**Waiter robot for restaurants**

**Who and why**
- Restaurants short of staff want dishes carried from kitchen to table while the waiters stay with the guests.
- Catering-equipment dealers sell, install and repair it with ordinary hand tools.

**What it is**
- A wheeled waiter figure that carries one tray along a floor tape laid as a closed loop.
- It stops for people, speaks, and leaves the table when a guest touches it. Staff set the table on a screen.
- It has a friendly face and a blue and white dress.

**Targets**
- 150 a year
- Payload 10 kg
- Removable, washable tray with at least 350 × 250 mm of floor for dishes, 750 to 950 mm above the ground
- Speed at least 0.6 m/s
- At most 700 mm wide, 900 mm long and 1.4 m high
- At most 60 kg, for two people to lift
- 24 V, at most 65 W, 8 hours on a charge
- Stays upright and undamaged when a guest leans on one hand with 200 N, or presses on the head with 100 N

**Must fit**
- Magnetic guide tape, 30 to 50 mm wide
- External 24 V, 3 A charger with a three-pole XLR plug, used overnight

**Environment**
- Indoors, on level hard floors, out of flat by up to 5 mm under the base
- Mop water below, spilled drinks from above

**Service**
- Batteries and drives can be reached without dismantling arms or head.

**Cost**
- Works cost at most €2,800. Tooling must be recovered within two years.

**Our shop**
- We assemble machines and electronics in house, with machining, sheet metal, welding and printing. Regular suppliers do casting, moulding, forming, gears, springs, circuit boards and coating.

The designer's answer:

**What the floor and the guest demand**

Loaded, the robot weighs about 65 kg, and 70 at the brief's limit. At a rolling resistance of 0.03, 70 kg need 21 N to keep moving, and another 14 N to gain speed at 0.2 m/s². The harder case is the guest. The tray must be held in front of the dress, so 200 N on a hand acts far ahead of the wheels. Stability and grip therefore settle the base.

**Grip on a floor that is not flat**

Two driven wheels on the middle axis let the robot turn on the spot without a steering drive. Four castors steady it. If the driven wheels were fixed to the same frame, a 5 mm dip would leave one hanging. So each drive module slides on two 12 mm posts, 6 mm up and 6 mm down.

Two springs of 2.5 N/mm, compressed by 11 mm, give 55 N. With about 33 N of module weight a wheel presses with 88 N. At a friction of 0.4 that passes 88 × 0.4 × 0.053 = 1.9 N·m. At full droop 58 N remains, which grips with 23 N against the 18 N that each wheel needs. Stiffer springs would grip better, but they lift weight off the castors and make tipping easier.

The drive needs 35 N × 0.053 m = 1.9 N·m, or 0.93 N·m a wheel. The bought 30 W gear motor gives 1.9 N·m rated and 3.7 peak. At 120 rpm a 106 mm wheel runs at 0.67 m/s. Two 6201 bearings carry the axle, and the cupped hub puts the tread's middle between them. A jaw coupling rated at 5 N·m joins axle and gearhead, so the wheel's load stays off the gears.

**Weight in the right place**

I compare a lithium pack with two sealed lead batteries of 12 V, 22 Ah. Lead is cheaper, and here its weight is useful: 12.6 kg sits 138 mm behind the axis, 294 mm from the front castors' contacts, and adds 36 N·m against tipping forward. A lithium pack of about 4 kg would add 12. The energy is 24 × 22 = 528 Wh. Eight hours at an estimated 45 W take 360.

The castors swivel on a radius of 218 mm. Their wheels sweep to 263, just inside the base ring. The ring is 544 mm across, so that the dress overhangs it and the robot stays near 620 wide. A wider ring would stand firmer, and the brief leaves room for one.

**Fixed arms, and where the load goes**

Powered shoulders would have to hold 98 N × 0.31 m = 30 N·m between them, many times what a wheel drive gives, and a guest can lift a plate off a still tray. The arms are therefore fixed.

Each is one S235 tube, 25 × 2.5 mm, bent twice, from a milled aluminium yoke to the hand. The tray rests on four magnets, whose screws pass into the tubes. It is a catering tray in 430 steel, which magnets hold. A lean of 200 N plus half the payload twists the tube's root with 200 × 0.38 + 49 × 0.31 = 91 N·m. At the outer screw holes, the weakest section, I get about 120 MPa against a yield of 235.

The yoke clamps on a 30 × 30 × 2 mm steel spine. Its foot sees 106 N·m forward and 38 sideways, about 80 MPa on a section modulus of 1,800 mm³.

**A dress and a head at 150 a year**

An injection mould for the skirt would cost in the order of €100,000, or €330 a robot over two years. That is more than a tenth of the works cost. Formed sheet cannot make the skirt in one piece, since it narrows above and below the hem; two halves would leave a seam. Skirt, torso, helmet, face, joint balls and hands are therefore rotomoulded in PA6, then routed or drilled, and painted.

Rotomoulding scatters in size, so the joints give way. The skirt stands on the ring's rim, with about 4 mm each side of its spigot, and four sleeved screws centre it. The helmet is set down on two rubber pads, then screwed through slots with 3 mm of play each way. The waist band overlaps the skirt's top by 17 mm on the outside, so spills run off outside.

The base ring opens upward with 1.5° of draft, so it can be formed from ABS sheet. Arm sleeves are sawn ABS tube. Back panel, hatch, their frames, saddles and front block are printed in nylon powder and the bow in resin, which need no tools.

**The frame inside**

Chassis (5 mm) and second deck (3 mm) are laser-cut steel, joined by turned hexagon pillars. The top deck is 6 mm aluminium, which saves about 2.6 kg over steel of that thickness at 385 mm height. Motor brackets, castor bridges, battery tray and helmet stay are cut and bent steel. Guide posts are ground and chromed against mop water. Axles, housings and hubs are turned, and the treads are moulded in polyurethane. Motors, castors, bearings, couplings, screen, speaker and sensors are bought.

**Seeing, stopping and wiring**

The tape sensor sits in a plastic front block, 5 mm clear of the steel chassis. An ultrasonic pair above it watches the floor ahead, and an infrared sensor on each hand's inner side looks forward under the tray. A foil under the helmet's crown feels the guest's touch. The stop button is a red latching mushroom, 40 mm across, on a yellow collar; a flush one is not an emergency stop to ISO 13850. It drops the motors' feed and closes each motor on a brake resistor. After some seconds that loop opens, so staff can push the robot.

Motor leads have slack for the suspension. Two trunk cables run up the spine to a link board behind the back panel, where each lead of skirt and upper body has a keyed socket. A clear cover keeps drips off the main board.

**Building and opening it**

The drive modules drop onto their posts, and the second deck, with its boards already fitted, closes them in. Batteries follow, then the top deck with the spine. The skirt is lowered over the frame; then the finished upper body slides onto the spine and is clamped from behind.

For service, the back panel comes off, the plugs are drawn and the spine's jaw is unscrewed. The upper body lifts off whole, then the skirt, once its four screws and their sleeves are out. A wheel can be drawn off its axle from below.

**Check against the brief**

- Payload 10 kg: met for arm and spine strength, 120 and 80 MPa against 235; the tray's own sheet is to be tested.
- Tray: met. The floor is about 432 × 272 mm inside its edge radii and 831 mm up, with dimples up to 2 mm high near its border; the tray lifts off.
- Speed: met, 0.67 m/s at rated motor speed.
- Stops for people: in 0.22 m at 1 m/s², within the infrared sensors' 1.5 m; whether the beams leave gaps is to be tested, and more sensors must fill any.
- Size: met as modelled, 618 wide, 779 long, 1,239 high; the wider dress and the contact edges must keep within 700 and 900.
- Mass: 55 kg by the pieces' volumes and the makers' weights, without leads. The wider base, contact edges and any ballast may add 4 at most, of which a wider chassis takes about 2; to be weighed.
- 24 V: met, two 12 V batteries in series. 8 hours: not shown, since the 45 W is an estimate and lead yields less than its 20-hour rating in 8; the draw is to be measured, and aged batteries to be tested.
- 65 W: estimated to be just reached while speeding up with 70 kg. The controller therefore gains speed at 0.2 m/s²; 0.3 would take 42 N instead of 35. To be tested; a higher draw calls for a gentler start.
- 200 N on a hand: arm tube and spine hold by the sums above; the arms' screws, the hand's shell and stability are to be tested. With the centre of mass an estimated 22 mm behind the axis, weight gives 55 × 9.81 × 0.178 = 96 N·m about the front castors. The sprung wheels take 28 and the payload 15. Of the 53 left, 200 N × 0.224 m = 45 are used at the hand's middle, but 200 N × 0.274 m = 55 at its tip: missed there with a full tray. At the middle it holds about 235 N with a full tray and 300 with an empty one. That is little to spare on a weight that is only summed, so the front castors must stand further forward, in a wider ring and dress, for which 41 mm are free on each side.
- 100 N on the head: it acts on the neck's axis and does not tip the robot. The stay sees about 70 MPa even if the pads carry nothing. Shells to be tested.
- Floor 5 mm out of flat: met for the driven wheels, with 6 mm of travel. A castor may lift, since the four are rigid; if a full tray then spills in a test, they need yielding mounts.
- Tape: not shown. The 96 mm sensor spans a 50 mm tape, but must be tried at its 23 mm above the floor, and the chassis notch widened if the steel disturbs it.
- Charger: met, by a three-pole XLR socket for 5 A. 22 Ah at 3 A is 7.3 hours plus the final charge.
- Spills and mop water: to be tested. The grille's holes slope down to a paper cone, which needs a waterproof cloth in front.
- Service access: met. Twelve hex-socket screws free upper body and skirt, with arms and head whole.
- Cost: not costed, so neither the €2,800 nor the tooling's recovery over 300 robots is shown; both have to be worked out. Rotomoulding, lead batteries, fixed arms and tool-free small parts serve it.

Weak spots that stay open: from rest it may not climb even a step of 2 mm. It needs larger castor wheels and more grip, or the buyer's word that the route has no steps, which isn't in yet. Nothing looks backward, so it must never reverse; the controller has to lock that out, for the radio remote too.

Weak spots I do not accept, and count as missed: about 57 N sideways at a shoulder is estimated to lift two castors and rock the robot. The wider ring must also spread the castors sideways; chassis, castor bridges and dress have to be laid out anew for it. With all 41 mm used, weight less the push of the sprung wheels leaves 90 − 29 = 61 N·m, or 68 N at 0.9 m. If that falls short in a tipping test, ballast low in the base must add to it, within the 60 kg allowed. It has no bumper, and relies on motor current to notice contact. Soft contact edges ahead of tray and hem must stop the motors as the stop button does; how the upper one is held ahead of a tray that lifts off has to be worked out. Grip and rolling resistance, 70 + 21 = 91 N on 70 kg, take about 0.17 m to stop it from 0.67 m/s, but the wider dress leaves only 900 − 779 − 41 = 80 mm of length for an edge. The force on a person must therefore be measured, and the speed near people cut if it is too high. The stop button's relay circuit has still to be checked to ISO 13850.

The model below has neither the wider ring nor the contact edges yet. Both of them, the castors' size, the costing and the check of the stop circuit hold up its release.

design.py (build123d, millimetres) builds the pieces and their assembly, and ends with product, the parts list, where each made piece names the folder of its shop programs. Its other words: bodies: what moves as one, the first standing still; joins: how the copies of a body hold; joints: a tree, each at 0 in the pose drawn; stops: copies that meet at the end of a range; rolls: how it runs on the floor; springs: their two ends; cables: drawn only; order: each copy with the way it comes from, and how far; show: about six seconds of the product at work; along: threaded on before the wire is fixed; carries: the load of its use; yearly: how many are made in a year; spec: the ratings, loads, sizes and flows of such a product; drives: what moves each axis; tools: tool points with their payload. Part 1 of 4:

FILE: design.py
"""Tape-guided restaurant waiter robot: a sprung two-wheel base under a bell skirt, and one tray on two fixed arms.

The robot faces -y; its left hand is at +x. Shells of revolution stand on the robot's axis, at their height above the floor.
"""
import functools
import math

from build123d import *


def sin(angle):
    return math.sin(math.radians(angle))


def cos(angle):
    return math.cos(math.radians(angle))


def tan(angle):
    return math.tan(math.radians(angle))


def corners(x, y, at=(0, 0)):
    return [(at[0] + i * x, at[1] + k * y) for i in (1, -1) for k in (1, -1)]


def polar(radius, angles):
    return [(radius * cos(a), radius * sin(a)) for a in angles]


UP = (Align.CENTER, Align.CENTER, Align.MIN)
DOWN = (Align.CENTER, Align.CENTER, Align.MAX)
SIDES = (1, -1)  # left, right
DIAGONALS = (45, 135, 225, 315)
CLEAR = {3: 3.4, 4: 4.5, 5: 5.5, 6: 6.6, 8: 9}  # clearance holes
PITCH = {3: 0.5, 4: 0.7, 5: 0.8, 6: 1, 8: 1.25}
CORE = {3: 2.5, 4: 3.3, 5: 4.2, 6: 5, 8: 6.8}  # tap drills
PILOT = 2.3  # for 2.9 tapping screws
BOND = 0.2  # glue line
FILL = 0.8  # line of gap-filling polyurethane glue; it takes up a rotomoulding's scatter where the glued piece must keep its own place
SEAM = 0.4  # gap round a flush cover

RING_R, RING_Z, RING_TOP, RING_WALL, RING_DRAFT, RING_EDGE = 272, 15, 82, 3, 1.5, 8
RING_OPENING, RING_BAY_R = 245, 264  # radii inside the flange under the chassis, and of its bays for wheels and castors
RING_SCREWS = polar(253, (25, 90, 155, 205, 247, 293, 335))
NOTCH_W, NOTCH_TOP, NOTCH_GAP = 106, 74, 1  # the gap runs round the front block
SHELL_SCREW_Z, SHELL_ANGLES = 73, (42, 138, 222, 318)
SOCKET_Z, SOCKET_GRIP, SOCKET_PLATE_T = 48, RING_WALL + 0.8, 2
SOCKET_D, SOCKET_HOLE, SOCKET_SCREWS = 23.6, 24, math.hypot(19, 24)  # XLR chassis socket to IEC 61076-2-103, size D cut-out, with its screws' diagonal laid level
BREAKER_Z, BREAKER_TURN, BREAKER_D, BREAKER_NECK, BREAKER_CASE, BREAKER_BLADES, BREAKER_TRAVEL = 44, 248, 12, 10, (20, 28, 30), 10, 4
SKIRT_WALL, HEM_R, HEM_Z, HEM_EDGE, SHELL_EDGE = 4, 312, 138, 30, 6
# The skirt stands on the ring's rim. Four radial sleeves centre its spigot, which has 4 mm each way to shrink or swell
SKIRT_Z, SKIRT_SPIGOT, SKIRT_SHOULDER, SLEEVE_D, SLEEVE_L, SLEEVE_HOLES = 64, 265, 276, 6, 15, (6.5, 7)  # holes in ring and skirt
SKIRT_SEAT = RING_TOP + 0.1  # with the paint of both
SKIRT_OPENING = SKIRT_SPIGOT - SKIRT_WALL - 0.1
WAIST_R, WAIST_Z, BAND_H, BAND_WALL = 121, 727, 49, 2
# The band is sealed to the torso and laps loosely over the skirt, so that spills run off outside and the skirt may be 5 mm long or short
SKIRT_WAIST, SKIRT_NECK, SKIRT_TOP, WAIST_OPENING = WAIST_R - 2.5, WAIST_R - 4, 744, 100
SKIRT_ANGLE = math.degrees(math.atan2(HEM_R - SKIRT_WAIST, WAIST_Z - HEM_Z))
GRILLE_Z, GRILLE_HOLE = 660, 2.5
GRILLE_RINGS = [(0, 1), (7, 6), (13, 12), (19, 18), (25, 18), (31, 36), (37, 36), (43, 36), (49, 36), (55, 36)]  # radius, holes
SCREEN_Z, SCREEN_W, SCREEN_H, SCREEN_BEZEL, SCREEN_GLASS, SCREEN_LAMPS = 677, 138, 86, 5, (97, 56), 4
PAD_W, PAD_H, PAD_CORNER, PAD_PROUD, PAD_DEPTH, PAD_ROOT = 148, 94, 10, 2, 50, 2  # the flat that is moulded on the skirt for the screen
SCREEN_CUT, SCREEN_CORNER, SCREEN_DEPTH, SCREEN_SCREWS = (124, 70), 5, 28, 50

# Torso
TORSO_Z, TORSO_TOP, TORSO_WALL = 752, 938, 4
CHEST, CHEST_EDGE, COLLAR_R, COLLAR_EDGE = (165, 882), 62, 126, 34  # corners of the outline, and their radii
CHEST_SLOPE = (CHEST[0] - WAIST_R) / (CHEST[1] - WAIST_Z - BAND_H)  # the band's rim centres on this cone
PANEL_W, PANEL_H, PANEL_Z, PANEL_CORNER = 150, 70, 826, 10
PANEL_SCREWS = [(a, z) for a in (-26, 26) for z in (802, 850)]  # angle from the back, height
BUTTON_ANGLE, BUTTON_Z, BUTTON_D, BUTTON_PANEL = 10.5, 821, 22, 4
LEDGE, LEDGE_T = 9, 4  # frames behind the covers
DAM_W = 1.5  # a rib round each opening keeps the glue off the cover; it is pared where the wall runs thick

# Arms and tray
ARM_X, SHOULDER_Z, SHOULDER_R, ELBOW_Y, ELBOW_Z, ELBOW_R, BALL_WALL = 191, 904, 52, -76, 802, 41, 3
SHOULDER_LEAN, SHOULDER_SOCKET, SHOULDER_HOLE = 18, 65, 44  # the ball nests in a hole of the torso
UPPER_D, FORE_D, SLEEVE_WALL, SLEEVE_LAP = 54, 44, 2, 3
UPPER_L = math.hypot(ELBOW_Y, SHOULDER_Z - ELBOW_Z)
UPPER_ANGLE = math.degrees(math.atan2(-ELBOW_Y, SHOULDER_Z - ELBOW_Z))  # forward of plumb
HAND_Y, HAND_W, HAND_L, HAND_Z, HAND_TOP, HAND_EDGE = -380, 84, 100, 776, 828, 6
TRAY_W, TRAY_L, TRAY_H, TRAY_Y, TRAY_Z, TRAY_T, TRAY_CORNER, TRAY_RIM, TRAY_BEAD, TRAY_SLOPE = 480, 320, 18, -310, 830, 0.7, 32, 12, 5, 25
DIMPLE_D, DIMPLE_H, DIMPLE_PITCH, DIMPLE_ROWS, ROSETTE_D, ROSETTE_H = 10, 0.8, 26, (16, 10), 16, 2  # a border of two staggered rows, embossed round the tray's floor, with a boss in each corner
REST_Y, MAGNET_D, MAGNET_H, MAGNET_SCREW_L, SADDLE_D = -200, 22, 6, 40, 14  # rear tray supports
RANGER_W, RANGER_H, RANGER_Y, RANGER_Z = 28, 24, -435, 813  # a distance sensor inside each hand, under the tray
RANGER_L, RANGER_EAR, RANGER_SCREWS, NUT_PLATE, NUT_BOND = 30, 3, 18, (28, 16, 3), 0.5
RANGER_LEAD, SMALL_SOCKET = 10, (8, 4.5, 6)  # the hole passes the lead's JST PH plug

# Head
HELMET_R, HELMET_Z, FACE_R, FACE_Z, HEAD_WALL, HEAD_EDGE = 143, 1096, 132, 1090, 3.5, 6
BROW_Z, NAPE_Z, CHEEK_ANGLE = 1121, 998, 31  # the middle of the seam; the cheek edge leans forward from the nape, on the axis
HEAD_GAP = 3  # under the helmet's overhang; it takes the scatter of both rotomouldings
BROW_PAD_D, BROW_PADS = 16, polar(110, (240, 300))  # on top of the face: the helmet is set down on them
FACE_OPENING, FACE_REACH = 100, HEAD_GAP / 2 + HEAD_WALL + 2  # radius, and floor under the middle of the seam
NAPE_OPENING, NAPE_MIDDLE, NAPE_FRONT = 65, 9, -15  # in the jaw's top, for the stay
HELMET_OPENING, BROW_CUT, HELMET_REACH = 116, 54, 64
CHIN_Z, NECK_D = 968, 110
EYE_TURN, EYE_DROP, EYE_W, EYE_H, EYE_END = 25, 10, 74, 46, 16
WINDOW_SIZE, WINDOW_T = (86, 56), 2
EYE_SEAT, EYE_SCREWS, EYE_BOARD, MATRIX_W, MATRIX_T, MATRIX_DOTS, MATRIX_PINS = 108, (20, 38), (66, 84), 64, 7, 16, 27
HATCH_W, HATCH_H, HATCH_Z, HATCH_CORNER = 144, 96, 1099, 12
HATCH_SCREWS = [(a, b) for a in (-27, 27) for b in (-15, 17)]  # angle from the back, angle above level
BOW_TURN, BOW_RISE, BOW_SPAN, BOW_H, BOW_T, BOW_LOBE, BOW_KNOT, BOW_SCREWS = 146, 52, 140, 72, 14, 14, (68, 42, 20), 24

# Spine, yoke, arm tubes and neck
SPINE_W, SPINE_WALL, SPINE_VENT, FLANGE_T, FOOT_W, FOOT_SCREWS, LOOM_HOLE = 30, 2, 8, 6, 120, corners(45, 45), 20
YOKE_L, YOKE_W, YOKE_H = 150, 60, 52
YOKE_TOP = TORSO_TOP - TORSO_WALL
YOKE_Z = YOKE_TOP - YOKE_H
YOKE_SCREWS, NECK_SCREWS, ARM_SCREWS = corners(24, 21), corners(31, 12), [(x, 0) for x in (46, 62, -46, -62)]
YOKE_SINK, ARM_SINK, HEAD_ROOM, ARM_PIN_HOLE = 12, 13, 11, 6.2
SEAT_W, SEAT_H, SEAT_CHEEK, SEAT_SLOT, SEAT_THREAD = 65, 90, 27, SPINE_W + 0.6, 14
JAW, JAW_GAP, JAW_SCREWS = (62, 50, 12), 1.5, corners(23, 15)  # level with the back panel
TUBE_D, TUBE_WALL, TUBE_BEND, TUBE_ROOT, TUBE_TIP, TUBE_SEAT = 25, 2.5, 50, 14, 22, 25.1
CENTRING_T, CENTRING_SLOT, UPPER_RINGS, FORE_RINGS = 3, 5, (60, 92), (40, 255)  # rings along each sleeve
ARM_LANE = TUBE_D / 2 + 2.5  # of the distance sensor's lead, from the tube's axis
NECK_FLANGE, NECK_BARREL, HEAD_SCREWS = 80, 44, polar(16, DIAGONALS)
STAY_W, STAY_T, STAY_HEEL, STAY_ANGLE, STAY_Y, STAY_TOP = 50, 5, 23, 50, 104, 1128
FORK_W, TINE_W, FORK_FLARE, FORK_CROTCH, FORK_ROUND, TINE_CORNER = 140, 22, (45, 112), 78, 12, 4  # flare and crotch: up the slope from the heel
STAY_SCREWS, STAY_GRIP, STAY_PLAY = corners((FORK_W - TINE_W) / 2, 17), 10, 3  # the slots let the helmet up or down by the play
INSERT_D, INSERT_L, TIES = 4, 4, (530, 610, 700)
TRUNK_D, VOICE_D = 5, 3
TRUNK_LANES, VOICE_LANE = [(s * (SPINE_W + TRUNK_D) / 2, 0) for s in SIDES], ((SPINE_W + VOICE_D) / 2, 7)  # leads that are tied beside the spine
BAFFLE_D, BAFFLE_DEPTH, BAFFLE_T, SPEAKER_W, SPEAKER_CUT, SPEAKER_SCREWS, SPEAKER_RIM = 128, 25, 9, 102, 93, corners(40.75, 40.75), 2
CLAMP_X, CLAMP_W, CLAMP_L, CLAMP_T, JACK_SCREWS, JACK_L = 48, 16, 90, 4, 76, 30
CLAMP_DEPTH = SCREEN_DEPTH + CLAMP_T

# Decks and pillars
CHASSIS_R, CHASSIS_Z, CHASSIS_T = 260, RING_Z + RING_WALL, 5  # the tongues between its wells carry the castors' outer feet
CHASSIS_TOP = CHASSIS_Z + CHASSIS_T
DECK_R, DECK_Z, DECK_T, TOP_Z, TOP_W, TOP_T = 245, 170, 3, 385, 290, 6
DECK_TOP, TOP_TOP = DECK_Z + DECK_T, TOP_Z + TOP_T
PILLAR_FLATS, PILLAR_THREAD, LOWER_PILLARS, UPPER_PILLARS = 16, 16, corners(118, 106), corners(125, 125)
SPINE_SPAN = (TOP_TOP + FLANGE_T, YOKE_Z - FLANGE_T)
GROMMET_HOLE, DECK_GROMMETS, TOP_GROMMETS = 20, [(112, -20), (-112, 20), (-105, -175), (105, -175), (-192, 112)], [(45, -100), (-45, -100)]
SHELL_BRACKET_W, SHELL_BRACKET_T, SHELL_BRACKET_TOE, SHELL_BRACKET_END, SHELL_BRACKET_SCREWS = 24, 3, 228, 65, [(235, s * 6) for s in SIDES]
SHELL_BRACKET_R = RING_R - SLEEVE_L

# Drive modules. Lengths run outward from the gearhead's face
WHEEL_D, TRACK, TREAD_W, RIM_D, GEAR_FACE = 106, 372, 32, 94, 126
AXLE_Z, WHEEL_MID = WHEEL_D / 2, TRACK / 2 - GEAR_FACE
WHEEL_WELL, GEAR_WELL = (120, 112), (72, 88)  # from, width. Open to the rim: a wheel is drawn off its axle and taken out below
GEAR_W, GEAR_L, GEAR_OFFSET, GEAR_PILOT, GEAR_SHAFT, GEAR_SHAFT_L = 80, 43, 15, 34, 10, 25
GEAR_SCREWS = [(GEAR_OFFSET + x, y) for x, y in polar(47, DIAGONALS)]  # M5 on a 94 circle; x is up
MOTOR_D, MOTOR_L, ENCODER_D, ENCODER_L = 70, 64, 44, 14
CARRIER_T, CARRIER_W, CARRIER_REACH, CARRIER_LOW, CARRIER_HIGH, CARRIER_GAP, CARRIER_TONGUE = 5, 190, 62, -17, 65, 116, -27
POST_D, POST_PLAY, POST_X, POST_Y, POST_THREAD, POST_FLATS, POST_FLATS_L = 12, 0.12, 170, 76, 14, 10, 8
POST_SEAT, POST_SPIGOT, POST_SPIGOT_L, POST_SCREW_L = 9, 8.98, 2.5, 12  # each end of a post is located in a reamed hole
POSTS = corners(POST_X, POST_Y)
DROOP, BUMP, BUSH_OD, BUSH_L, BUSH_FLANGE, BUSH_WALL, STOP_T = 6, 6, 14, 7, 20, 1, 6
# Springs of 2.5 N/mm and 28 N each. With its module's weight a wheel bears 90 N, which passes its rated torque at a friction of 0.4;
# the other two thirds of the robot stay on the four castors, and steady it
SPRING_OD, SPRING_WIRE, SPRING_COILS, SPRING_FREE, RETAINER_D, RETAINER_T = 28, 2.2, 5.5, 59, 32, 4
SPRING_Z = AXLE_Z + CARRIER_HIGH
SPRING_L = DECK_Z - RETAINER_T - SPRING_Z
RETAINER_L = DECK_Z - (SPRING_Z + BUSH_WALL + STOP_T + BUMP)
AXLE_D, COLLAR_D, AXLE_START, AXLE_THREAD, BEARING_OD, BEARING_W, BEARINGS = 12, 16, 26, 12, 32, 10, (40, 58)  # 6201
HOUSING_FLANGE, HOUSING_FLANGE_T, HOUSING_D, HOUSING_BORE, HOUSING_END, HOUSING_SPIGOT, HOUSING_SCREWS = 60, 7.5, 40, 28, 72, 2.5, polar(25, DIAGONALS)
CLIP_Z, CLIP_T, CLIP_GROOVE = BEARINGS[1] + BEARING_W, 1.2, 33.7  # DIN 472
COUPLING_D, COUPLING_MID, COUPLING_HUB, COUPLING_GAP, SPIDER_T, SPIDER_CORE, KEY_L, WINDOW_D = 25, 23, 10, 10, 8, 15, 10, 10
COUPLING_KEYS = [COUPLING_MID - s * (COUPLING_GAP + COUPLING_HUB) / 2 for s in SIDES]
KEYWAYS = {3: (1.8, 1.4), 4: (2.5, 1.8)}  # DIN 6885: depth in the shaft, and in the hub
HUB_SPAN, HUB_BOSS, HUB_WEB, RIM_WALL = (74, 90), 28, 6, 5
WHEEL_KEY = sum(HUB_SPAN) / 2 - 1
# The castors stand as far out as they can swivel inside the ring: the front pair reaches toward the hands, the rear pair to the sides
CASTOR_R, CASTOR_ANGLES, CASTOR_WELL = 218, (306, 234, 45, 135), 96  # front left and right, rear left and right
CASTOR_H, CASTOR_D, CASTOR_W, CASTOR_TRAIL, CASTOR_PLATE, CASTOR_PLATE_T, CASTOR_SCREWS = 71, 50, 20, 20, 60, 2, corners(24, 24)
BRIDGE_SPAN, BRIDGE_L, BRIDGE_T, BRIDGE_W, BRIDGE_MID, BRIDGE_NOSE = 98, 154, 4, 40, 6, (68, 32)  # y runs outward from the swivel axis
BRIDGE_SCREWS = corners(68, 12, (0, BRIDGE_MID))

# Sensors in the base; only the front of the block shows
BLOCK_R, BLOCK_BACK, BLOCK_Z, BLOCK_ROOF, BLOCK_WALL, BLOCK_LUG, BLOCK_SCREWS = 277, -238, CHASSIS_TOP, 63, 3, 4, [(63, -244), (-63, -244)]
TAPE_SENSOR, TAPE_Y, TAPE_SCREWS, TAPE_LUG, SHELF_T, SHELF_BOSS = (96, 18, 16), -253, 80, 3.5, 3, 7
SONAR_X, SONAR_Z, SONAR_D, SONAR_L = 28, 51, 16, 20
SONAR_HEAD = 12  # a second, black head listens while the first still rings, so that it sees from the skirt's hem on
READER_AT, READER, READER_SCREWS = (0, -62), (60, 40, 18), 84

# Supply and boards
BATTERY, BATTERY_Y, BATTERY_POSTS, BATTERY_POST_H = (181, 77, 160), 138, 76, 7
PAN_T, PAN_H, PAN_SCREWS, MAT_T = 2, 30, corners(60, 50), 3
PAN_PLAY = 5  # takes two 12 V 22 Ah cases of 181 x 77 at their largest size; the bar clamps them on the mat
BATTERY_Z = DECK_TOP + PAN_T + MAT_T
BAR_Z, BAR_L, BAR_W, BAR_H, TIE_RODS, TIE_ROD_L = BATTERY_Z + BATTERY[2], 224, 30, 16, 204, 190
RAIL_Y, RAIL_L, RAIL_SCREWS, RAIL_W, RAIL_H = -52, 130, 116, 35, 7.5  # TS35
RAIL_UNITS = {"Return terminal": (-43, 18), "Fuse holder": (-24, 18), "Feed terminal": (-5, 18), "Relay": (20, 27)}  # place, width
UNIT_L, UNIT_SHOULDER, UNIT_TERMINAL = 80, 45, 31
BOARD_T, BOARD_CORNER, BOARD_HOLE, STANDOFF_L, COVER_STANDOFF_L, COVER_T = 1.6, 3, 3.2, 8, 40, 3
BOARD_Z = DECK_TOP + STANDOFF_L
MAIN_Y, MAIN_BOARD, MAIN_SCREWS, MAIN_PROPS = -165, (150, 90), corners(70, 40), [(0, 25), (0, -38)]
DRIVER_X, DRIVER_BOARD, DRIVER_SCREWS = 175, (80, 70), corners(35, 30)
SHELF_Z, SHELF_W, SHELF_SPAN, SHELF_PLATE = 772, 88, (7, 85), 3  # behind the spine, under the back panel
LINK_Y, LINK_BOARD, LINK_SCREWS = 59, (84, 52), corners(37, 21)
MAIN_PLUGS = {"radio": (-57, 38), "controls": (-35, 38), "supply": (-4, 37), "relay": (7, 38), "senses": (27, 38), "voice": (48, 38), "converter": (59, 38),
              "tape": (-54, -38), "sonar": (-38, -38), "cards": (-22, -38), "charger": (52, -37), "left driver": (68, 0), "right driver": (-68, 0)}
LINK_PLUGS = {"right ranger": (-24, -17), "eyes": (-7, -17), "touch": (8, -17), "left ranger": (24, -17), "controls": (-22, 0), "voice": (-2, 0), "senses": (20, 0),
              "speaker": (-24, 17), "stop button": (-11, 17), "power button": (4, 17), "screen": (22, 17)}
DRIVER_PLUGS = {"supply": (-33, 10), "motor": (-33, -10), "control": (34, 0), "encoder": (18, -29)}
EYE_PLUGS = {"in": (0, -37), "out": (0, 37)}
MODULES = {"Converter": ((95, 45), (74, 46, 24)), "Voice module": ((95, -50), (64, 44, 16)), "Radio": ((-95, -50), (44, 30, 12))}  # place, size; long way along y
MODULE_EAR = 5


# ---------------------------------------------------------------- places on the skin

def facing(origin, turn, rise):
    """A plane whose normal is turned from the front toward the left hand, and rises above level; its x stays level."""
    return Plane(origin, (cos(turn), sin(turn), 0), (sin(turn) * cos(rise), -cos(turn) * cos(rise), sin(rise)))


def on_round(radius, z, turn, rise):
    return facing((radius * sin(turn), -radius * cos(turn), z), turn, rise)


def skirt_radius(z):
    return SKIRT_WAIST + (WAIST_Z - z) * tan(SKIRT_ANGLE)


def on_ring(z, turn, rise=0):
    return on_round(RING_R - (RING_TOP - z) * tan(RING_DRAFT), z, turn, rise)


def on_torso(z, turn):
    return on_round(CHEST[0] - (CHEST[1] - z) * CHEST_SLOPE, z, turn, -math.degrees(math.atan(CHEST_SLOPE)))


GRILLE = on_round(skirt_radius(GRILLE_Z), GRILLE_Z, 0, SKIRT_ANGLE)
GRILLE_HOLES = [p for radius, count in GRILLE_RINGS for p in polar(radius, [270 + 360 * k / count for k in range(count)])]
SCREEN = on_round(skirt_radius(SCREEN_Z), SCREEN_Z, 180, SKIRT_ANGLE).offset(PAD_PROUD)
SOCKET = on_ring(SOCKET_Z, 180, -RING_DRAFT)
BREAKER = on_ring(BREAKER_Z, BREAKER_TURN, -RING_DRAFT)
SHELL_SCREWS = [on_round(RING_R, SHELL_SCREW_Z, a + 90, 0) for a in SHELL_ANGLES]
BACK = facing((0, 0, PANEL_Z), 180, 0)
PANEL_SEATS = [on_torso(z, 180 + a) for a, z in PANEL_SCREWS]
BUTTONS = [on_torso(BUTTON_Z, 180 - s * BUTTON_ANGLE).offset(-0.6) for s in SIDES]
SHOULDERS = [facing((s * ARM_X, 0, SHOULDER_Z), 90 * s, SHOULDER_LEAN) for s in SIDES]
DOWN_ARM = Vector(0, -sin(UPPER_ANGLE), -cos(UPPER_ANGLE))
UPPER_ARMS = [Plane((s * ARM_X, 0, SHOULDER_Z), (s, 0, 0), DOWN_ARM) for s in SIDES]
FOREARMS = [Plane((s * ARM_X, ELBOW_Y, ELBOW_Z), (1, 0, 0), (0, -1, 0)) for s in SIDES]
HANDS = [Pos(s * ARM_X, HAND_Y, ELBOW_Z) for s in SIDES]
# The head's pieces are built about the middle of their own ball
CHEEK = facing((0, 0, NAPE_Z), 180, CHEEK_ANGLE)
EYES = [facing((0, 0, 0), s * EYE_TURN, -EYE_DROP) for s in SIDES]
HATCH = facing((0, 0, HATCH_Z - HELMET_Z), 180, 0)
STAY_FACE = HATCH.offset(STAY_Y)
HATCH_SEATS = [facing((0, 0, 0), 180 + a, b).offset(HELMET_R) for a, b in HATCH_SCREWS]
BOW = facing((0, 0, 0), BOW_TURN, BOW_RISE)
FACE_AT, HELMET_AT = Pos(0, 0, FACE_Z), Pos(0, 0, HELMET_Z)


def cheek_plane(middle_z):
    """The leaning face between helmet and face, seen from a ball's middle at that height; its origin is the point nearest to that middle."""
    return facing((0, 0, 0), 180, CHEEK_ANGLE).offset((NAPE_Z - middle_z) * sin(CHEEK_ANGLE))


# ---------------------------------------------------------------- outer bodies; with a wall, the room inside

def turned_body(outline, wall=0):
    """A solid about z from corners (r, z, radius), from the bottom up."""
    with BuildPart() as body:
        with BuildSketch(Plane.XZ) as section:
            Polygon((-20, outline[0][1]), *[c[:2] for c in outline], (-20, outline[-1][1]), align=None)
            for r, z, radius in outline:
                fillet(section.vertices().sort_by_distance((r, z, 0))[0], radius)
            if wall:
                offset(amount=-wall)
            split(bisect_by=Plane.YZ)
        revolve(axis=Axis.Z)
    return body.part


@functools.cache
def ring_body(wall=0, top=RING_TOP + 20):
    return turned_body([(RING_R - (RING_TOP - RING_Z) * tan(RING_DRAFT), RING_Z, RING_EDGE), (RING_R + (top - RING_TOP) * tan(RING_DRAFT), top, RING_WALL + 1)], wall)


@functools.cache
def skirt_bell(wall=0):
    return turned_body([(SKIRT_SPIGOT, SKIRT_Z, SHELL_EDGE), (SKIRT_SPIGOT, SKIRT_SEAT, 3), (SKIRT_SHOULDER, SKIRT_SEAT, SHELL_EDGE), (HEM_R, HEM_Z, HEM_EDGE),
                        (SKIRT_NECK, WAIST_Z + (SKIRT_WAIST - SKIRT_NECK) / tan(SKIRT_ANGLE), 3), (SKIRT_NECK, SKIRT_TOP, SHELL_EDGE + 3)], wall)


@functools.cache
def skirt_body(wall=0):
    """The bell with the screen's pad."""
    bell = skirt_bell(wall)
    with BuildPart() as body:
        with BuildSketch(SCREEN.offset(-wall)):
            RectangleRounded(PAD_W - 2 * wall, PAD_H - 2 * wall, PAD_CORNER - wall)
        extrude(amount=-PAD_DEPTH)
        fillet(body.faces().sort_by(Axis(SCREEN.origin, SCREEN.z_dir))[-1].edges(), SHELL_EDGE - 0.7 * wall)  # the wall thickens in this edge
        add(bell)
        fillet(body.edges(Select.NEW), PAD_ROOT + wall)
    return body.part


@functools.cache
def torso_body(wall=0):
    spigot = WAIST_R - FILL
    return turned_body([(spigot, TORSO_Z, SHELL_EDGE + 3), (spigot, WAIST_Z + BAND_H - FILL / CHEST_SLOPE, 3), (*CHEST, CHEST_EDGE), (COLLAR_R, TORSO_TOP, COLLAR_EDGE)], wall)


def helmet_side(middle_z, shift):
    """All that lies on the helmet's side of brow, cheek and nape, moved into it by shift."""
    brow, nape, far = BROW_Z - middle_z + shift, NAPE_Z - middle_z + shift, 2 * HELMET_R
    nape_y = shift * (1 - sin(CHEEK_ANGLE)) / cos(CHEEK_ANGLE)
    with BuildPart() as side:
        with BuildSketch(Plane.YZ):
            Polygon((-far, brow), (nape_y - (brow - nape) * tan(CHEEK_ANGLE), brow), (nape_y, nape), (far, nape), (far, far), (-far, far), align=None)
        extrude(amount=far, both=True)
    return side.part


def ball(radius, poles=(0, 0, 0)):
    with BuildPart() as solid:
        Sphere(radius, rotation=poles)
    return solid.part


@functools.cache
def helmet_body(wall=0):
    with BuildPart() as body:
        Sphere(HELMET_R - wall, rotation=(0, 90, 180))
        add(helmet_side(HELMET_Z, HEAD_GAP / 2 + wall), mode=Mode.INTERSECT)
        fillet(body.edges().filter_by(GeomType.CIRCLE).filter_by(lambda e: e.radius < HELMET_R - wall - 0.1), HEAD_EDGE - wall)
    return body.part


@functools.cache
def face_body(wall=0):
    """The mask in front of the cheeks, and the jaw under the nape."""
    inset = HEAD_GAP / 2 + wall
    with BuildPart() as mask:
        Sphere(FACE_R - wall, rotation=(0, 0, 90))
        split(bisect_by=cheek_plane(FACE_Z).offset(-inset), keep=Keep.BOTTOM)
        split(bisect_by=Plane.XY.offset(BROW_Z - FACE_Z - inset), keep=Keep.BOTTOM)
        fillet(mask.faces().filter_by(GeomType.PLANE).edges(), HEAD_EDGE - wall)
    with BuildPart() as body:
        Sphere(FACE_R - wall, rotation=(0, 0, 90))
        split(bisect_by=Plane.XY.offset(NAPE_Z - FACE_Z - inset), keep=Keep.BOTTOM)
        fillet(body.faces().filter_by(GeomType.PLANE).edges(), HEAD_EDGE - wall)
        add(mask.part)
        split(bisect_by=Plane.XY.offset(CHIN_Z - FACE_Z + wall))
    return body.part


@functools.cache
def hand_body(wall=0):
    with BuildPart() as body:
        with BuildSketch(Plane.XY.offset(HAND_Z - ELBOW_Z + wall)):
            SlotOverall(HAND_L - 2 * wall, HAND_W - 2 * wall, rotation=90)
        extrude(amount=HAND_TOP - HAND_Z - 2 * wall)
        fillet(body.faces().filter_by(Axis.Z).edges(), HAND_EDGE - wall)
    return body.part


def eye_outline():
    """An oval of four arcs."""
    a, b = EYE_W / 2, EYE_H / 2
    flank = (a * a + b * b - 2 * a * EYE_END) / (2 * (b - EYE_END))
    x, y = (a - EYE_END) * flank / (flank - EYE_END), (flank - b) * EYE_END / (flank - EYE_END)
    with BuildSketch() as oval:
        with BuildLine():
            for s in SIDES:
                ThreePointArc((s * x, -s * y), (s * a, 0), (s * x, s * y))
                ThreePointArc((s * x, s * y), (0, s * b), (-s * x, s * y))
        make_face()
    return oval.sketch


def cheek_opening(radius):
    """Round, with a straight top under the brow."""
    with BuildSketch() as opening:
        Circle(radius)
        split(bisect_by=Plane.XZ.offset(-BROW_CUT))
        fillet(opening.vertices(), 12)
    return opening.sketch


def nape_opening():
    """Round, with a straight front that lies within the cheeks' opening."""
    with BuildSketch() as opening:
        with Locations((0, NAPE_MIDDLE)):
            Circle(NAPE_OPENING)
        split(bisect_by=Plane.ZX.offset(NAPE_FRONT))
        fillet(opening.vertices(), 12)
    return opening.sketch


def prism(plane, width, height, corner, length):
    with BuildPart() as solid:
        with BuildSketch(plane):
            RectangleRounded(width, height, corner)
        extrude(amount=length)
    return solid.part


# ---------------------------------------------------------------- the skin

def wheel_bay():
    """In the ring's flange, beside the left wheel."""
    with BuildSketch() as bay:
        with Locations((RING_OPENING - 30, 0)):
            Rectangle(RING_R, WHEEL_WELL[1], align=(Align.MIN, Align.CENTER))
        Circle(RING_BAY_R, mode=Mode.INTERSECT)
        fillet(bay.vertices(), 12)
    return bay.sketch


def make_base_ring():
    with BuildPart() as ring:
        add(ring_body())
        add(ring_body(RING_WALL), mode=Mode.SUBTRACT)
        split(bisect_by=Plane.XY.offset(RING_TOP), keep=Keep.BOTTOM)
        with BuildSketch():
            Circle(RING_OPENING)
            with Locations(*polar(CASTOR_R, CASTOR_ANGLES)):
                Circle(RING_BAY_R - CASTOR_R)
            with PolarLocations(0, 2):
                add(wheel_bay())
        extrude(amount=RING_TOP, mode=Mode.SUBTRACT)
        with Locations((0, -RING_R, 0)):
            Box(NOTCH_W, 120, NOTCH_TOP, align=UP, mode=Mode.SUBTRACT)
        with Locations(*[(x, y, RING_Z) for x, y in RING_SCREWS + BLOCK_SCREWS]):
            Cylinder(CLEAR[4] / 2, 10, mode=Mode.SUBTRACT)
        with Locations(*SHELL_SCREWS):
            Cylinder(SLEEVE_HOLES[0] / 2, 12, mode=Mode.SUBTRACT)
        with Locations(BREAKER):
            Cylinder(BREAKER_D / 2 + 0.25, 12, mode=Mode.SUBTRACT)
        with Locations(SOCKET):
            Cylinder(SOCKET_HOLE / 2, 12, mode=Mode.SUBTRACT)
            with GridLocations(SOCKET_SCREWS, 0, 2, 1):
                Cylinder(CLEAR[3] / 2, 12, mode=Mode.SUBTRACT)
    return ring.part


def make_skirt():
    with BuildPart() as skirt:
        add(skirt_body())
        add(skirt_body(SKIRT_WALL), mode=Mode.SUBTRACT)
        with Locations((0, 0, SKIRT_Z)):
            Cylinder(SKIRT_OPENING, 2 * SHELL_EDGE + 2, mode=Mode.SUBTRACT)
        with Locations((0, 0, SKIRT_TOP)):
            Cylinder(WAIST_OPENING, 4 * SKIRT_WALL, mode=Mode.SUBTRACT)
        add(prism(SCREEN.offset(1), *SCREEN_CUT, SCREEN_CORNER, -2 * SKIRT_WALL), mode=Mode.SUBTRACT)
        with Locations(*SHELL_SCREWS):
            Cylinder(SLEEVE_HOLES[1] / 2, 2 * SLEEVE_L, align=DOWN, mode=Mode.SUBTRACT)
        with BuildSketch(GRILLE.offset(1)):
            with Locations(*GRILLE_HOLES):
                Circle(GRILLE_HOLE / 2)
        extrude(amount=-22, mode=Mode.SUBTRACT)
    return skirt.part


def make_waist_band():
    with BuildPart() as band:
        with BuildSketch():
            Circle(WAIST_R + BAND_WALL)
            Circle(WAIST_R, mode=Mode.SUBTRACT)
        extrude(amount=BAND_H)
    return band.part


def make_torso():
    with BuildPart() as torso:
        add(torso_body())
        add(torso_body(TORSO_WALL), mode=Mode.SUBTRACT)
        with Locations((0, 0, TORSO_Z)):
            Cylinder(WAIST_OPENING, 4 * TORSO_WALL, mode=Mode.SUBTRACT)
        add(prism(BACK, PANEL_W, PANEL_H, PANEL_CORNER, CHEST[0]), mode=Mode.SUBTRACT)
        with Locations(*SHOULDERS):
            Cylinder(SHOULDER_SOCKET / 2, SHOULDER_R + 10, align=DOWN, mode=Mode.SUBTRACT)
        for places, d in (([(0, 0)], LOOM_HOLE), (NECK_SCREWS, CLEAR[5])):
            with Locations(*[(x, y, TORSO_TOP) for x, y in places]):
                Cylinder(d / 2, 4 * TORSO_WALL, mode=Mode.SUBTRACT)
    return torso.part


def cover_screw_holes(seats):
    """Countersunk holes for M3, for a cover whose outside lies at the seats."""
    with BuildPart() as holes:
        with Locations(*[seat.offset(-0.2) for seat in seats]):
            Cylinder(CLEAR[3] / 2, 16)
            Cone(1.5, 3.36, 1.86, align=DOWN)
            Cylinder(3.36, 2, align=UP)
    return holes.part


def make_back_panel():
    with BuildPart() as panel:
        add(torso_body())
        add(torso_body(TORSO_WALL + FILL), mode=Mode.SUBTRACT)
        add(prism(BACK, PANEL_W - 2 * SEAM, PANEL_H - 2 * SEAM, PANEL_CORNER - SEAM, CHEST[0]), mode=Mode.INTERSECT)
        with Locations(*BUTTONS):
            Cylinder(12.8, 3, align=UP, mode=Mode.SUBTRACT)  # flat seats for the head and the nut
            with Locations((0, 0, -BUTTON_PANEL + 2)):
                Cylinder(15.5, 2, align=DOWN)
            with Locations((0, 0, -BUTTON_PANEL)):
                Cylinder(15.6, 3, align=DOWN, mode=Mode.SUBTRACT)
            Cylinder(BUTTON_D / 2 + 0.2, 20, mode=Mode.SUBTRACT)
        add(cover_screw_holes(PANEL_SEATS), mode=Mode.SUBTRACT)
    return panel.part


def make_panel_frame():
    """Bonded behind the torso's opening while its cover is screwed to it and held flush"""
    under = TORSO_WALL + FILL
    with BuildPart() as frame:
        add(torso_body(TORSO_WALL + BOND))
        add(prism(BACK, PANEL_W + 2 * DAM_W, PANEL_H + 2 * DAM_W, PANEL_CORNER + DAM_W, CHEST[0]), mode=Mode.INTERSECT)
        add(prism(BACK, PANEL_W, PANEL_H, PANEL_CORNER, CHEST[0]), mode=Mode.SUBTRACT)
        add(torso_body(under))
        add(torso_body(under + LEDGE_T), mode=Mode.SUBTRACT)
        add(prism(BACK, PANEL_W + 2 * LEDGE, PANEL_H + 2 * LEDGE, PANEL_CORNER + LEDGE, CHEST[0]), mode=Mode.INTERSECT)
        add(prism(BACK, PANEL_W - 4 * LEDGE - 4, PANEL_H - 2 * LEDGE, PANEL_CORNER, CHEST[0]), mode=Mode.SUBTRACT)
        with Locations(*[seat.offset(-under - 1) for seat in PANEL_SEATS]):
            Cylinder(4.5, 7, align=DOWN)
            Cylinder(INSERT_D / 2, 9, mode=Mode.SUBTRACT)
            Cylinder(CLEAR[3] / 2, 20, mode=Mode.SUBTRACT)
    return frame.part


def make_shoulder_ball():
    """The upper arm leaves along z, the arm tube along -x."""
    with BuildPart() as shell:
        Sphere(SHOULDER_R)
        Sphere(SHOULDER_R - BALL_WALL, mode=Mode.SUBTRACT)
        Cylinder(UPPER_D / 2 + BOND, SHOULDER_R + 1, align=UP, mode=Mode.SUBTRACT)
        with Locations(Plane.YZ):
            Cylinder(SHOULDER_HOLE / 2, SHOULDER_R + 1, align=DOWN, mode=Mode.SUBTRACT)
    return shell.part


ELBOW_UP = Vector(0, cos(UPPER_ANGLE), -sin(UPPER_ANGLE))  # toward the shoulder, in the elbow ball


def make_elbow_ball():
    """The forearm leaves along z."""
    with BuildPart() as shell:
        Sphere(ELBOW_R)
        Sphere(ELBOW_R - BALL_WALL, mode=Mode.SUBTRACT)
        Cylinder(FORE_D / 2 + BOND, ELBOW_R + 1, align=UP, mode=Mode.SUBTRACT)
        with Locations(Plane((0, 0, 0), (1, 0, 0), ELBOW_UP)):
            Cylinder(UPPER_D / 2 + BOND, ELBOW_R + 1, align=UP, mode=Mode.SUBTRACT)
    return shell.part


def sleeve_end(ball_r, sleeve_d):
    """From a ball's middle to the end of the sleeve in it."""
    return round(math.sqrt((ball_r - BALL_WALL) ** 2 - (sleeve_d / 2) ** 2)) - SLEEVE_LAP


UPPER_SPAN = (sleeve_end(SHOULDER_R, UPPER_D), round(UPPER_L) - sleeve_end(ELBOW_R, UPPER_D) - 1)  # from the shoulder
FORE_SPAN = (sleeve_end(ELBOW_R, FORE_D), ELBOW_Y - HAND_Y - (HAND_L - HAND_W) // 2 - sleeve_end(HAND_W / 2, FORE_D))  # from the elbow


def sleeve(diameter, span):
    with BuildPart() as tube:
        with BuildSketch(Plane.XY.offset(span[0])):
            Circle(diameter / 2)
            Circle(diameter / 2 - SLEEVE_WALL, mode=Mode.SUBTRACT)
        extrude(amount=span[1] - span[0])
    return tube.part


def make_upper_arm():
    return sleeve(UPPER_D, UPPER_SPAN)


def make_forearm():
    with BuildPart() as arm:
        add(sleeve(FORE_D, FORE_SPAN))
        with Locations(Plane((0, 0, ELBOW_Y - REST_Y), (1, 0, 0), (0, 1, 0))):
            Cylinder(SADDLE_D / 2 + 0.25, FORE_D, align=UP, mode=Mode.SUBTRACT)
    return arm.part


RANGERS = [Plane((-s * HAND_W / 2, 0, RANGER_Z - ELBOW_Z), (0, -1, 0), (-s, 0, 0)) for s in SIDES]  # on each hand's inner flat; x points ahead
RANGER_HOLES = [(s * RANGER_SCREWS / 2, 0) for s in SIDES]


def make_left_hand():
    with BuildPart() as hand:
        add(hand_body())
        add(hand_body(BALL_WALL), mode=Mode.SUBTRACT)
        with Locations(Plane.XZ):
            Cylinder(FORE_D / 2 + BOND, HAND_L, align=DOWN, mode=Mode.SUBTRACT)
        Cylinder(MAGNET_D / 2 + 0.25, HAND_W, align=UP, mode=Mode.SUBTRACT)
        with Locations(RANGERS[0]):
            Cylinder(RANGER_LEAD / 2, 12, mode=Mode.SUBTRACT)
            with Locations(*RANGER_HOLES):
                Cylinder(CLEAR[3] / 2, 12, mode=Mode.SUBTRACT)
    return hand.part


def make_right_hand():
    return mirror(make_left_hand(), Plane.YZ)


def dome(d, height):
    with BuildPart() as cap:
        with BuildSketch(Plane.XZ):
            with BuildLine():
                ThreePointArc((-d / 2, 0), (0, height), (d / 2, 0))
                Line((-d / 2, 0), (d / 2, 0))
            make_face()
            split(bisect_by=Plane.YZ)
        revolve(axis=Axis.Z)
    return cap.part


def border(columns, rows):
    return [(DIMPLE_PITCH * (i - (columns - 1) / 2), DIMPLE_PITCH * (k - (rows - 1) / 2)) for i in range(columns) for k in range(rows) if i in (0, columns - 1) or k in (0, rows - 1)]


def make_tray():
    """Catering ware: drawn sheet with a rolled rim."""
    inset, floor = TRAY_RIM + TRAY_H * tan(TRAY_SLOPE), TRAY_T / sin(TRAY_SLOPE) / 2
    rosettes = corners(*[DIMPLE_PITCH * (count - 2) / 2 for count in DIMPLE_ROWS])
    dimples = border(*DIMPLE_ROWS) + [p for p in border(*[count - 1 for count in DIMPLE_ROWS]) if p not in rosettes]
    with BuildPart() as dish:
        with BuildSketch():
            RectangleRounded(TRAY_W - 2 * inset, TRAY_L - 2 * inset, TRAY_CORNER - inset + 6)
        extrude(amount=TRAY_H, taper=-TRAY_SLOPE)
        fillet(dish.edges().group_by(Axis.Z)[0], 6)
    with BuildPart() as tray:
        add(dish.part)
        with BuildSketch(Plane.XY.offset(TRAY_H)):
            RectangleRounded(TRAY_W, TRAY_L, TRAY_CORNER)
        extrude(amount=-TRAY_BEAD)
        fillet(tray.edges().filter_by(lambda e: max(abs(e.center().X) - TRAY_W / 2, abs(e.center().Y) - TRAY_L / 2) > -TRAY_RIM + 2 and e.bounding_box().size.Z < 0.1), TRAY_BEAD / 2 - 0.1)
        with BuildSketch(Plane.XY.offset(TRAY_H - TRAY_T)):
            RectangleRounded(TRAY_W - 2 * TRAY_BEAD, TRAY_L - 2 * TRAY_BEAD, TRAY_CORNER - TRAY_BEAD)
        extrude(amount=-TRAY_BEAD, mode=Mode.SUBTRACT)
        add(dish.part)
        with Locations((0, 0, floor)):
            add(dish.part, mode=Mode.SUBTRACT)
        for z, mode in ((floor, Mode.ADD), (0, Mode.SUBTRACT)):
            for places, boss in ((dimples, dome(DIMPLE_D, DIMPLE_H)), (rosettes, dome(ROSETTE_D, ROSETTE_H))):
                with Locations(*[(x, y, z) for x, y in places]):
                    add(boss, mode=mode)
    return tray.part


def make_neck_cover():
    return sleeve(NECK_D, (0, CHIN_Z - TORSO_TOP + 1))


def make_scarf():
    """A cloth, tied round the neck with two loose ends."""
    roll_r, roll_z = NECK_D / 2 + 6, 13.2
    tails = [[((-19, -74, 13), 7, 6), ((-44, -90, 10), 14, 7), ((-66, -111, -1), 11, 5), ((-81, -128, -20), 3, 2)],
             [((-14, -74, 12), 6, 6), ((25, -79, 8), 12, 6), ((65, -79, 7.5), 13, 6), ((92, -75, 5), 4, 3)]]  # middle, half width, half thickness
    with BuildPart() as scarf:
        with BuildSketch(Plane.YZ):
            with Locations((roll_r, roll_z)):
                SlotOverall(26, 12, rotation=90)
        revolve(axis=Axis.Z)
        with Locations((-16, -70, 13.5)):
            Sphere(13)
        for tail in tails:
            way = Vector(tail[-1][0]) - Vector(tail[0][0])
            for middle, wide, thick in tail:
                with BuildSketch(Plane(middle, way.cross(Vector(0, 0, 1)), way)):
                    Ellipse(wide, thick)
            loft()
    return scarf.part


def make_face_shell():
    with BuildPart() as face:
        add(face_body())
        add(face_body(HEAD_WALL), mode=Mode.SUBTRACT)
        for plane, opening in ((cheek_plane(FACE_Z), cheek_opening(FACE_OPENING)), (Plane.XY.offset(NAPE_Z - FACE_Z), nape_opening())):
            with BuildSketch(plane.offset(-FACE_REACH)):
                add(opening)
            extrude(amount=FACE_R, mode=Mode.SUBTRACT)
        for eye in EYES:
            with BuildSketch(eye.offset(EYE_SEAT)):
                add(eye_outline())
            extrude(amount=FACE_R, mode=Mode.SUBTRACT)
        for places, d in (([(0, 0)], LOOM_HOLE), (HEAD_SCREWS, CLEAR[4])):
            with Locations(*[(x, y, CHIN_Z - FACE_Z) for x, y in places]):
                Cylinder(d / 2, 4 * HEAD_WALL, mode=Mode.SUBTRACT)
    return face.part


def make_helmet():
    with BuildPart() as helmet:
        add(helmet_body())
        add(helmet_body(HEAD_WALL), mode=Mode.SUBTRACT)
        with BuildSketch(cheek_plane(HELMET_Z).offset(-2)):
            add(cheek_opening(HELMET_OPENING))
        extrude(amount=HELMET_REACH + 2, mode=Mode.SUBTRACT)
        add(prism(HATCH.offset(HELMET_R - 50), HATCH_W, HATCH_H, HATCH_CORNER, 60), mode=Mode.SUBTRACT)
        with Locations(BOW.offset(HELMET_R)):
            with GridLocations(BOW_SCREWS, 0, 2, 1):
                Cylinder(CLEAR[3] / 2, 16, mode=Mode.SUBTRACT)
    return helmet.part


def make_hatch():
    with BuildPart() as hatch:
        Sphere(HELMET_R)
        Sphere(HELMET_R - HEAD_WALL - FILL, mode=Mode.SUBTRACT)
        add(prism(HATCH, HATCH_W - 2 * SEAM, HATCH_H - 2 * SEAM, HATCH_CORNER - SEAM, HELMET_R + 5), mode=Mode.INTERSECT)
        add(cover_screw_holes(HATCH_SEATS), mode=Mode.SUBTRACT)
    return hatch.part


def make_hatch_frame():
    """Bonded behind the helmet's opening. Both side rails are solid down to a flat, which is screwed to a tine of the stay through two slots"""
    under = HELMET_R - HEAD_WALL - FILL
    with BuildPart() as rails:
        with Locations(STAY_FACE):
            Box(2 * HELMET_R, 2 * HELMET_R, HELMET_R, align=UP)
            Box(FORK_W - 2 * TINE_W, 2 * HELMET_R, HELMET_R, align=UP, mode=Mode.SUBTRACT)
        Sphere(under - LEDGE_T / 2, mode=Mode.INTERSECT)
    with BuildPart() as frame:
        Sphere(HELMET_R - HEAD_WALL - BOND)
        add(prism(HATCH, HATCH_W + 2 * DAM_W, HATCH_H + 2 * DAM_W, HATCH_CORNER + DAM_W, HELMET_R), mode=Mode.INTERSECT)
        add(prism(HATCH, HATCH_W, HATCH_H, HATCH_CORNER, HELMET_R), mode=Mode.SUBTRACT)
        Sphere(under)
        Sphere(under - LEDGE_T, mode=Mode.SUBTRACT)
        add(rails.part)
        add(prism(HATCH, HATCH_W + 2 * LEDGE, HATCH_H + 2 * LEDGE, HATCH_CORNER + LEDGE, HELMET_R), mode=Mode.INTERSECT)
        add(prism(HATCH, FORK_W - 2 * TINE_W, HATCH_H - 2 * LEDGE, HATCH_CORNER, HELMET_R), mode=Mode.SUBTRACT)
        with Locations(*[seat.offset(under - HELMET_R - 1) for seat in HATCH_SEATS]):
            Cylinder(INSERT_D / 2, 9, mode=Mode.SUBTRACT)
            Cylinder(CLEAR[3] / 2, 20, mode=Mode.SUBTRACT)
        for floor, width in ((0, CLEAR[4]), (STAY_GRIP, HEAD_ROOM)):
            with BuildSketch(STAY_FACE.offset(floor)):
                with Locations(*STAY_SCREWS):
                    SlotCenterToCenter(2 * STAY_PLAY, width, rotation=90)
            extrude(amount=HELMET_R - STAY_Y, mode=Mode.SUBTRACT)
    return frame.part


def make_bow():
    """z is the helmet's radius through the knot."""
    with BuildPart() as knot:
        with BuildSketch(Plane.XY.offset(HELMET_R - 10)):
            Ellipse(BOW_KNOT[0] / 2, BOW_KNOT[1] / 2)
        extrude(amount=40)
        Sphere(HELMET_R + BOW_KNOT[2], rotation=(90, 0, 0), mode=Mode.INTERSECT)
        fillet(knot.faces().filter_by(GeomType.SPHERE).edges(), 9)
    with BuildPart() as bow:
        with BuildSketch(Plane.XY.offset(HELMET_R - 40)) as wings:
            end, root = BOW_SPAN / 2, BOW_KNOT[1] / 4
            Polygon((0, -root), (end + 3, -BOW_H / 2 - 7), (end - 7, 0), (end + 3, BOW_H / 2 + 7), (0, root), (-end - 3, BOW_H / 2 + 7), (-end + 7, 0), (-end - 3, -BOW_H / 2 - 7), align=None)
            fillet(wings.vertices(), BOW_LOBE)
        extrude(amount=60)
        Sphere(HELMET_R + BOW_T, rotation=(90, 0, 0), mode=Mode.INTERSECT)
        fillet(bow.faces().filter_by(GeomType.SPHERE).edges(), 5)
        add(knot.part)
        Sphere(HELMET_R, rotation=(90, 0, 0), mode=Mode.SUBTRACT)
        with Locations((0, 0, HELMET_R)):
            with GridLocations(BOW_SCREWS, 0, 2, 1):
                Cylinder(PILOT / 2, 22, mode=Mode.SUBTRACT)
    return bow.part


WINDOW_R = FACE_R - HEAD_WALL - BOND  # windows, carriers and baffle are bedded in polyurethane, and follow the wall as it comes

def make_eye_window():
    with BuildPart() as window:
        Sphere(WINDOW_R, rotation=(90, 0, 0))
        Sphere(WINDOW_R - WINDOW_T, rotation=(90, 0, 0), mode=Mode.SUBTRACT)
        Box(*WINDOW_SIZE, FACE_R, align=UP, mode=Mode.INTERSECT)
    return window.part


def make_eye_carrier():
    """Bonded inside the face, round the window"""
    with BuildPart() as carrier:
        with BuildSketch(Plane.XY.offset(EYE_SEAT)):
            RectangleRounded(WINDOW_SIZE[0] + 8, EYE_BOARD[1] + 2, 14)
            RectangleRounded(WINDOW_SIZE[0] + 1, MATRIX_W + 2, 2, mode=Mode.SUBTRACT)
        extrude(amount=FACE_R - EYE_SEAT)
        Sphere(WINDOW_R, rotation=(90, 0, 0), mode=Mode.INTERSECT)
        with Locations(*[(x, y, EYE_SEAT) for x, y in corners(*EYE_SCREWS)]):
            Cylinder(PILOT / 2, 19, mode=Mode.SUBTRACT)
        with Locations(*[(x, y, EYE_SEAT) for x, y in EYE_PLUGS.values()]):
            Box(16, 4, 4, mode=Mode.SUBTRACT)  # room for the sockets' pins
    return carrier.part


# ---------------------------------------------------------------- helpers for plates and strips

def drilled(holes, at=Plane.XY, length=20):
    """Drills the open part at (places, diameter) pairs, through the plane."""
    for places, d in holes:
        with Locations(at):
            with Locations(*places):
                Cylinder(d / 2, length, mode=Mode.SUBTRACT)


def strip(middle_line, thickness, width, plane=Plane.XZ):
    """Bent sheet along a middle line; the inside radius is one thickness."""
    with BuildPart() as bent:
        with BuildSketch(plane):
            with BuildLine():
                FilletPolyline(*middle_line, radius=1.5 * thickness)
            trace(line_width=thickness)
        extrude(amount=width / 2, both=True)
    return bent.part


def channel(inside, height, thickness):
    x, z = (inside + thickness) / 2, thickness / 2
    return [(-x, height), (-x, z), (x, z), (x, height)]


def lathed(outline):
    with BuildPart() as solid:
        with BuildSketch(Plane.XZ):
            Polygon(*outline, align=None)
        revolve(axis=Axis.Z)
    return solid.part


def flat_ring(outside, bore, thickness, z=0):
    return lathed([(bore / 2, z), (outside / 2, z), (outside / 2, z + thickness), (bore / 2, z + thickness)])


def pair(pitch, at=(0, 0)):
    return [(at[0] + s * pitch / 2, at[1]) for s in SIDES]


def moved(places, x, y, turn=0):
    return [(x + u * cos(turn) - v * sin(turn), y + u * sin(turn) + v * cos(turn)) for u, v in places]


# ---------------------------------------------------------------- chassis and decks

SWIVELS = polar(CASTOR_R, CASTOR_ANGLES)
BRIDGE_PLACES, CASTOR_PLACES = [[p for at, a in zip(SWIVELS, CASTOR_ANGLES) for p in moved(pattern, *at, a - 90)] for pattern in (BRIDGE_SCREWS, CASTOR_SCREWS)]
SHELL_BRACKET_PLACES = [p for a in SHELL_ANGLES for p in moved(SHELL_BRACKET_SCREWS, 0, 0, a)]
READER_PLACES = pair(READER_SCREWS, READER_AT)
DRIVER_PLACES = [p for s in SIDES for p in moved(DRIVER_SCREWS, s * DRIVER_X, 0)]
MAIN_PLACES, PROP_PLACES = moved(MAIN_SCREWS, 0, MAIN_Y), moved(MAIN_PROPS, 0, MAIN_Y)
PAN_PLACES = moved(PAN_SCREWS, 0, BATTERY_Y)
ROD_PLACES, LINK_PLACES = pair(TIE_RODS, (0, BATTERY_Y)), moved(LINK_SCREWS, 0, LINK_Y)
RAIL_PLACES = pair(RAIL_SCREWS, (0, RAIL_Y))
MODULE_PLACES = [p for at, size in MODULES.values() for p in moved(pair(size[0] + 2 * MODULE_EAR), *at, 90)]


def make_chassis():
    with BuildPart() as plate:
        with BuildSketch() as outline:
            Circle(CHASSIS_R)
            for start, width in (WHEEL_WELL, GEAR_WELL):
                with Locations(*pair(2 * start + CHASSIS_R)):
                    RectangleRounded(CHASSIS_R, width, 4, mode=Mode.SUBTRACT)
            with Locations(*SWIVELS):
                Circle(CASTOR_WELL / 2, mode=Mode.SUBTRACT)
            fillet(outline.vertices().filter_by(lambda v: math.hypot(v.X, v.Y) > CHASSIS_R - 0.1), 2)
            with Locations((0, BLOCK_BACK + 1)):
                RectangleRounded(NOTCH_W, 60, 2, align=(Align.CENTER, Align.MAX), mode=Mode.SUBTRACT)
            with Locations(READER_AT):
                RectangleRounded(READER[0] + 10, READER[1] + 8, 4, mode=Mode.SUBTRACT)
        extrude(amount=CHASSIS_T)
        drilled([(LOWER_PILLARS, CLEAR[8]), (POSTS, POST_SEAT), (BRIDGE_PLACES + RING_SCREWS + BLOCK_SCREWS + READER_PLACES, 4)])
    return plate.part


def make_second_deck():
    with BuildPart() as plate:
        Cylinder(DECK_R, DECK_T, align=UP)
        drilled([(LOWER_PILLARS + UPPER_PILLARS, CLEAR[8]), (POSTS, POST_SEAT), (ROD_PLACES, CLEAR[6]), (DECK_GROMMETS, GROMMET_HOLE), (PAN_PLACES + RAIL_PLACES, CLEAR[4]),
                 (SHELL_BRACKET_PLACES, 4), (DRIVER_PLACES + PROP_PLACES + MAIN_PLACES, 3)])
    return plate.part


def plate_with(width, length, corner, thickness, holes):
    with BuildPart() as plate:
        with BuildSketch():
            RectangleRounded(width, length, corner)
        extrude(amount=thickness)
        drilled(holes)
    return plate.part


def make_top_deck():
    """It takes the spine's whole moment."""
    return plate_with(TOP_W, TOP_W, 20, TOP_T, [(UPPER_PILLARS + FOOT_SCREWS, CLEAR[8]), (TOP_GROMMETS, GROMMET_HOLE), (MODULE_PLACES, 3)])


def tap_ends(ends, thread, depth):
    """Taps the open part along its axis, at both ends."""
    with Locations(*[(0, 0, z) for z in ends]):
        Cylinder(thread / 2, 2 * depth, mode=Mode.SUBTRACT)
        Cylinder(CORE[thread] / 2, 2 * (depth + 4), mode=Mode.SUBTRACT)


PILLAR_END = [(PILLAR_FLATS / 2 - 0.5, 0), (PILLAR_FLATS / 2 + 1.5, 2)]  # the chamfer over the hexagon's corners


def pillar(length):
    with BuildPart() as bar:
        add(hexagon(PILLAR_FLATS, length, 0))
        add(lathed([(0, 0), *PILLAR_END, *[(r, length - z) for r, z in PILLAR_END[::-1]], (0, length)]), mode=Mode.INTERSECT)
        tap_ends((0, length), 8, PILLAR_THREAD)
    return bar.part


def make_lower_pillar():
    return pillar(DECK_Z - CHASSIS_TOP)


def make_upper_pillar():
    return pillar(TOP_Z - DECK_TOP)


BRIDGE_RISE = CASTOR_H - CHASSIS_TOP
BRIDGE_HALF = [((BRIDGE_SPAN + BRIDGE_T) / 2, BRIDGE_RISE + BRIDGE_T / 2), ((BRIDGE_SPAN + BRIDGE_T) / 2, BRIDGE_T / 2), (BRIDGE_L / 2, BRIDGE_T / 2)]
BRIDGE_LINE = [(-x, z) for x, z in BRIDGE_HALF[::-1]] + BRIDGE_HALF


def make_castor_bridge():
    """Its narrow feet stand clear of the motor bracket and the front block; its top is widened for the castor's plate."""
    with BuildPart() as bridge:
        add(strip(BRIDGE_LINE, BRIDGE_T, BRIDGE_W, Plane.XZ.offset(-BRIDGE_MID)))
        with BuildSketch(Plane.XY.offset(BRIDGE_RISE)):
            RectangleRounded(BRIDGE_NOSE[0], 2 * BRIDGE_NOSE[1], 6)
        extrude(amount=BRIDGE_T)
        drilled([(BRIDGE_SCREWS, CLEAR[4])])
        drilled([(CASTOR_SCREWS, CLEAR[6])], Plane.XY.offset(BRIDGE_RISE))
    return bridge.part


SHELL_BRACKET_LINE = [(SHELL_BRACKET_TOE, SHELL_BRACKET_T / 2), *[(SHELL_BRACKET_R - SHELL_BRACKET_T / 2, z) for z in (SHELL_BRACKET_T / 2, SHELL_BRACKET_END - DECK_TOP)]]


def make_shell_bracket():
    """Hangs from the second deck's rim, and ends above the castors' sweep."""
    with BuildPart() as bracket:
        add(strip(SHELL_BRACKET_LINE, SHELL_BRACKET_T, SHELL_BRACKET_W))
        drilled([(SHELL_BRACKET_SCREWS, CLEAR[4])])
        drilled([([(0, SHELL_SCREW_Z - DECK_TOP)], 4)], Plane.YZ.offset(SHELL_BRACKET_R))
    return bracket.part
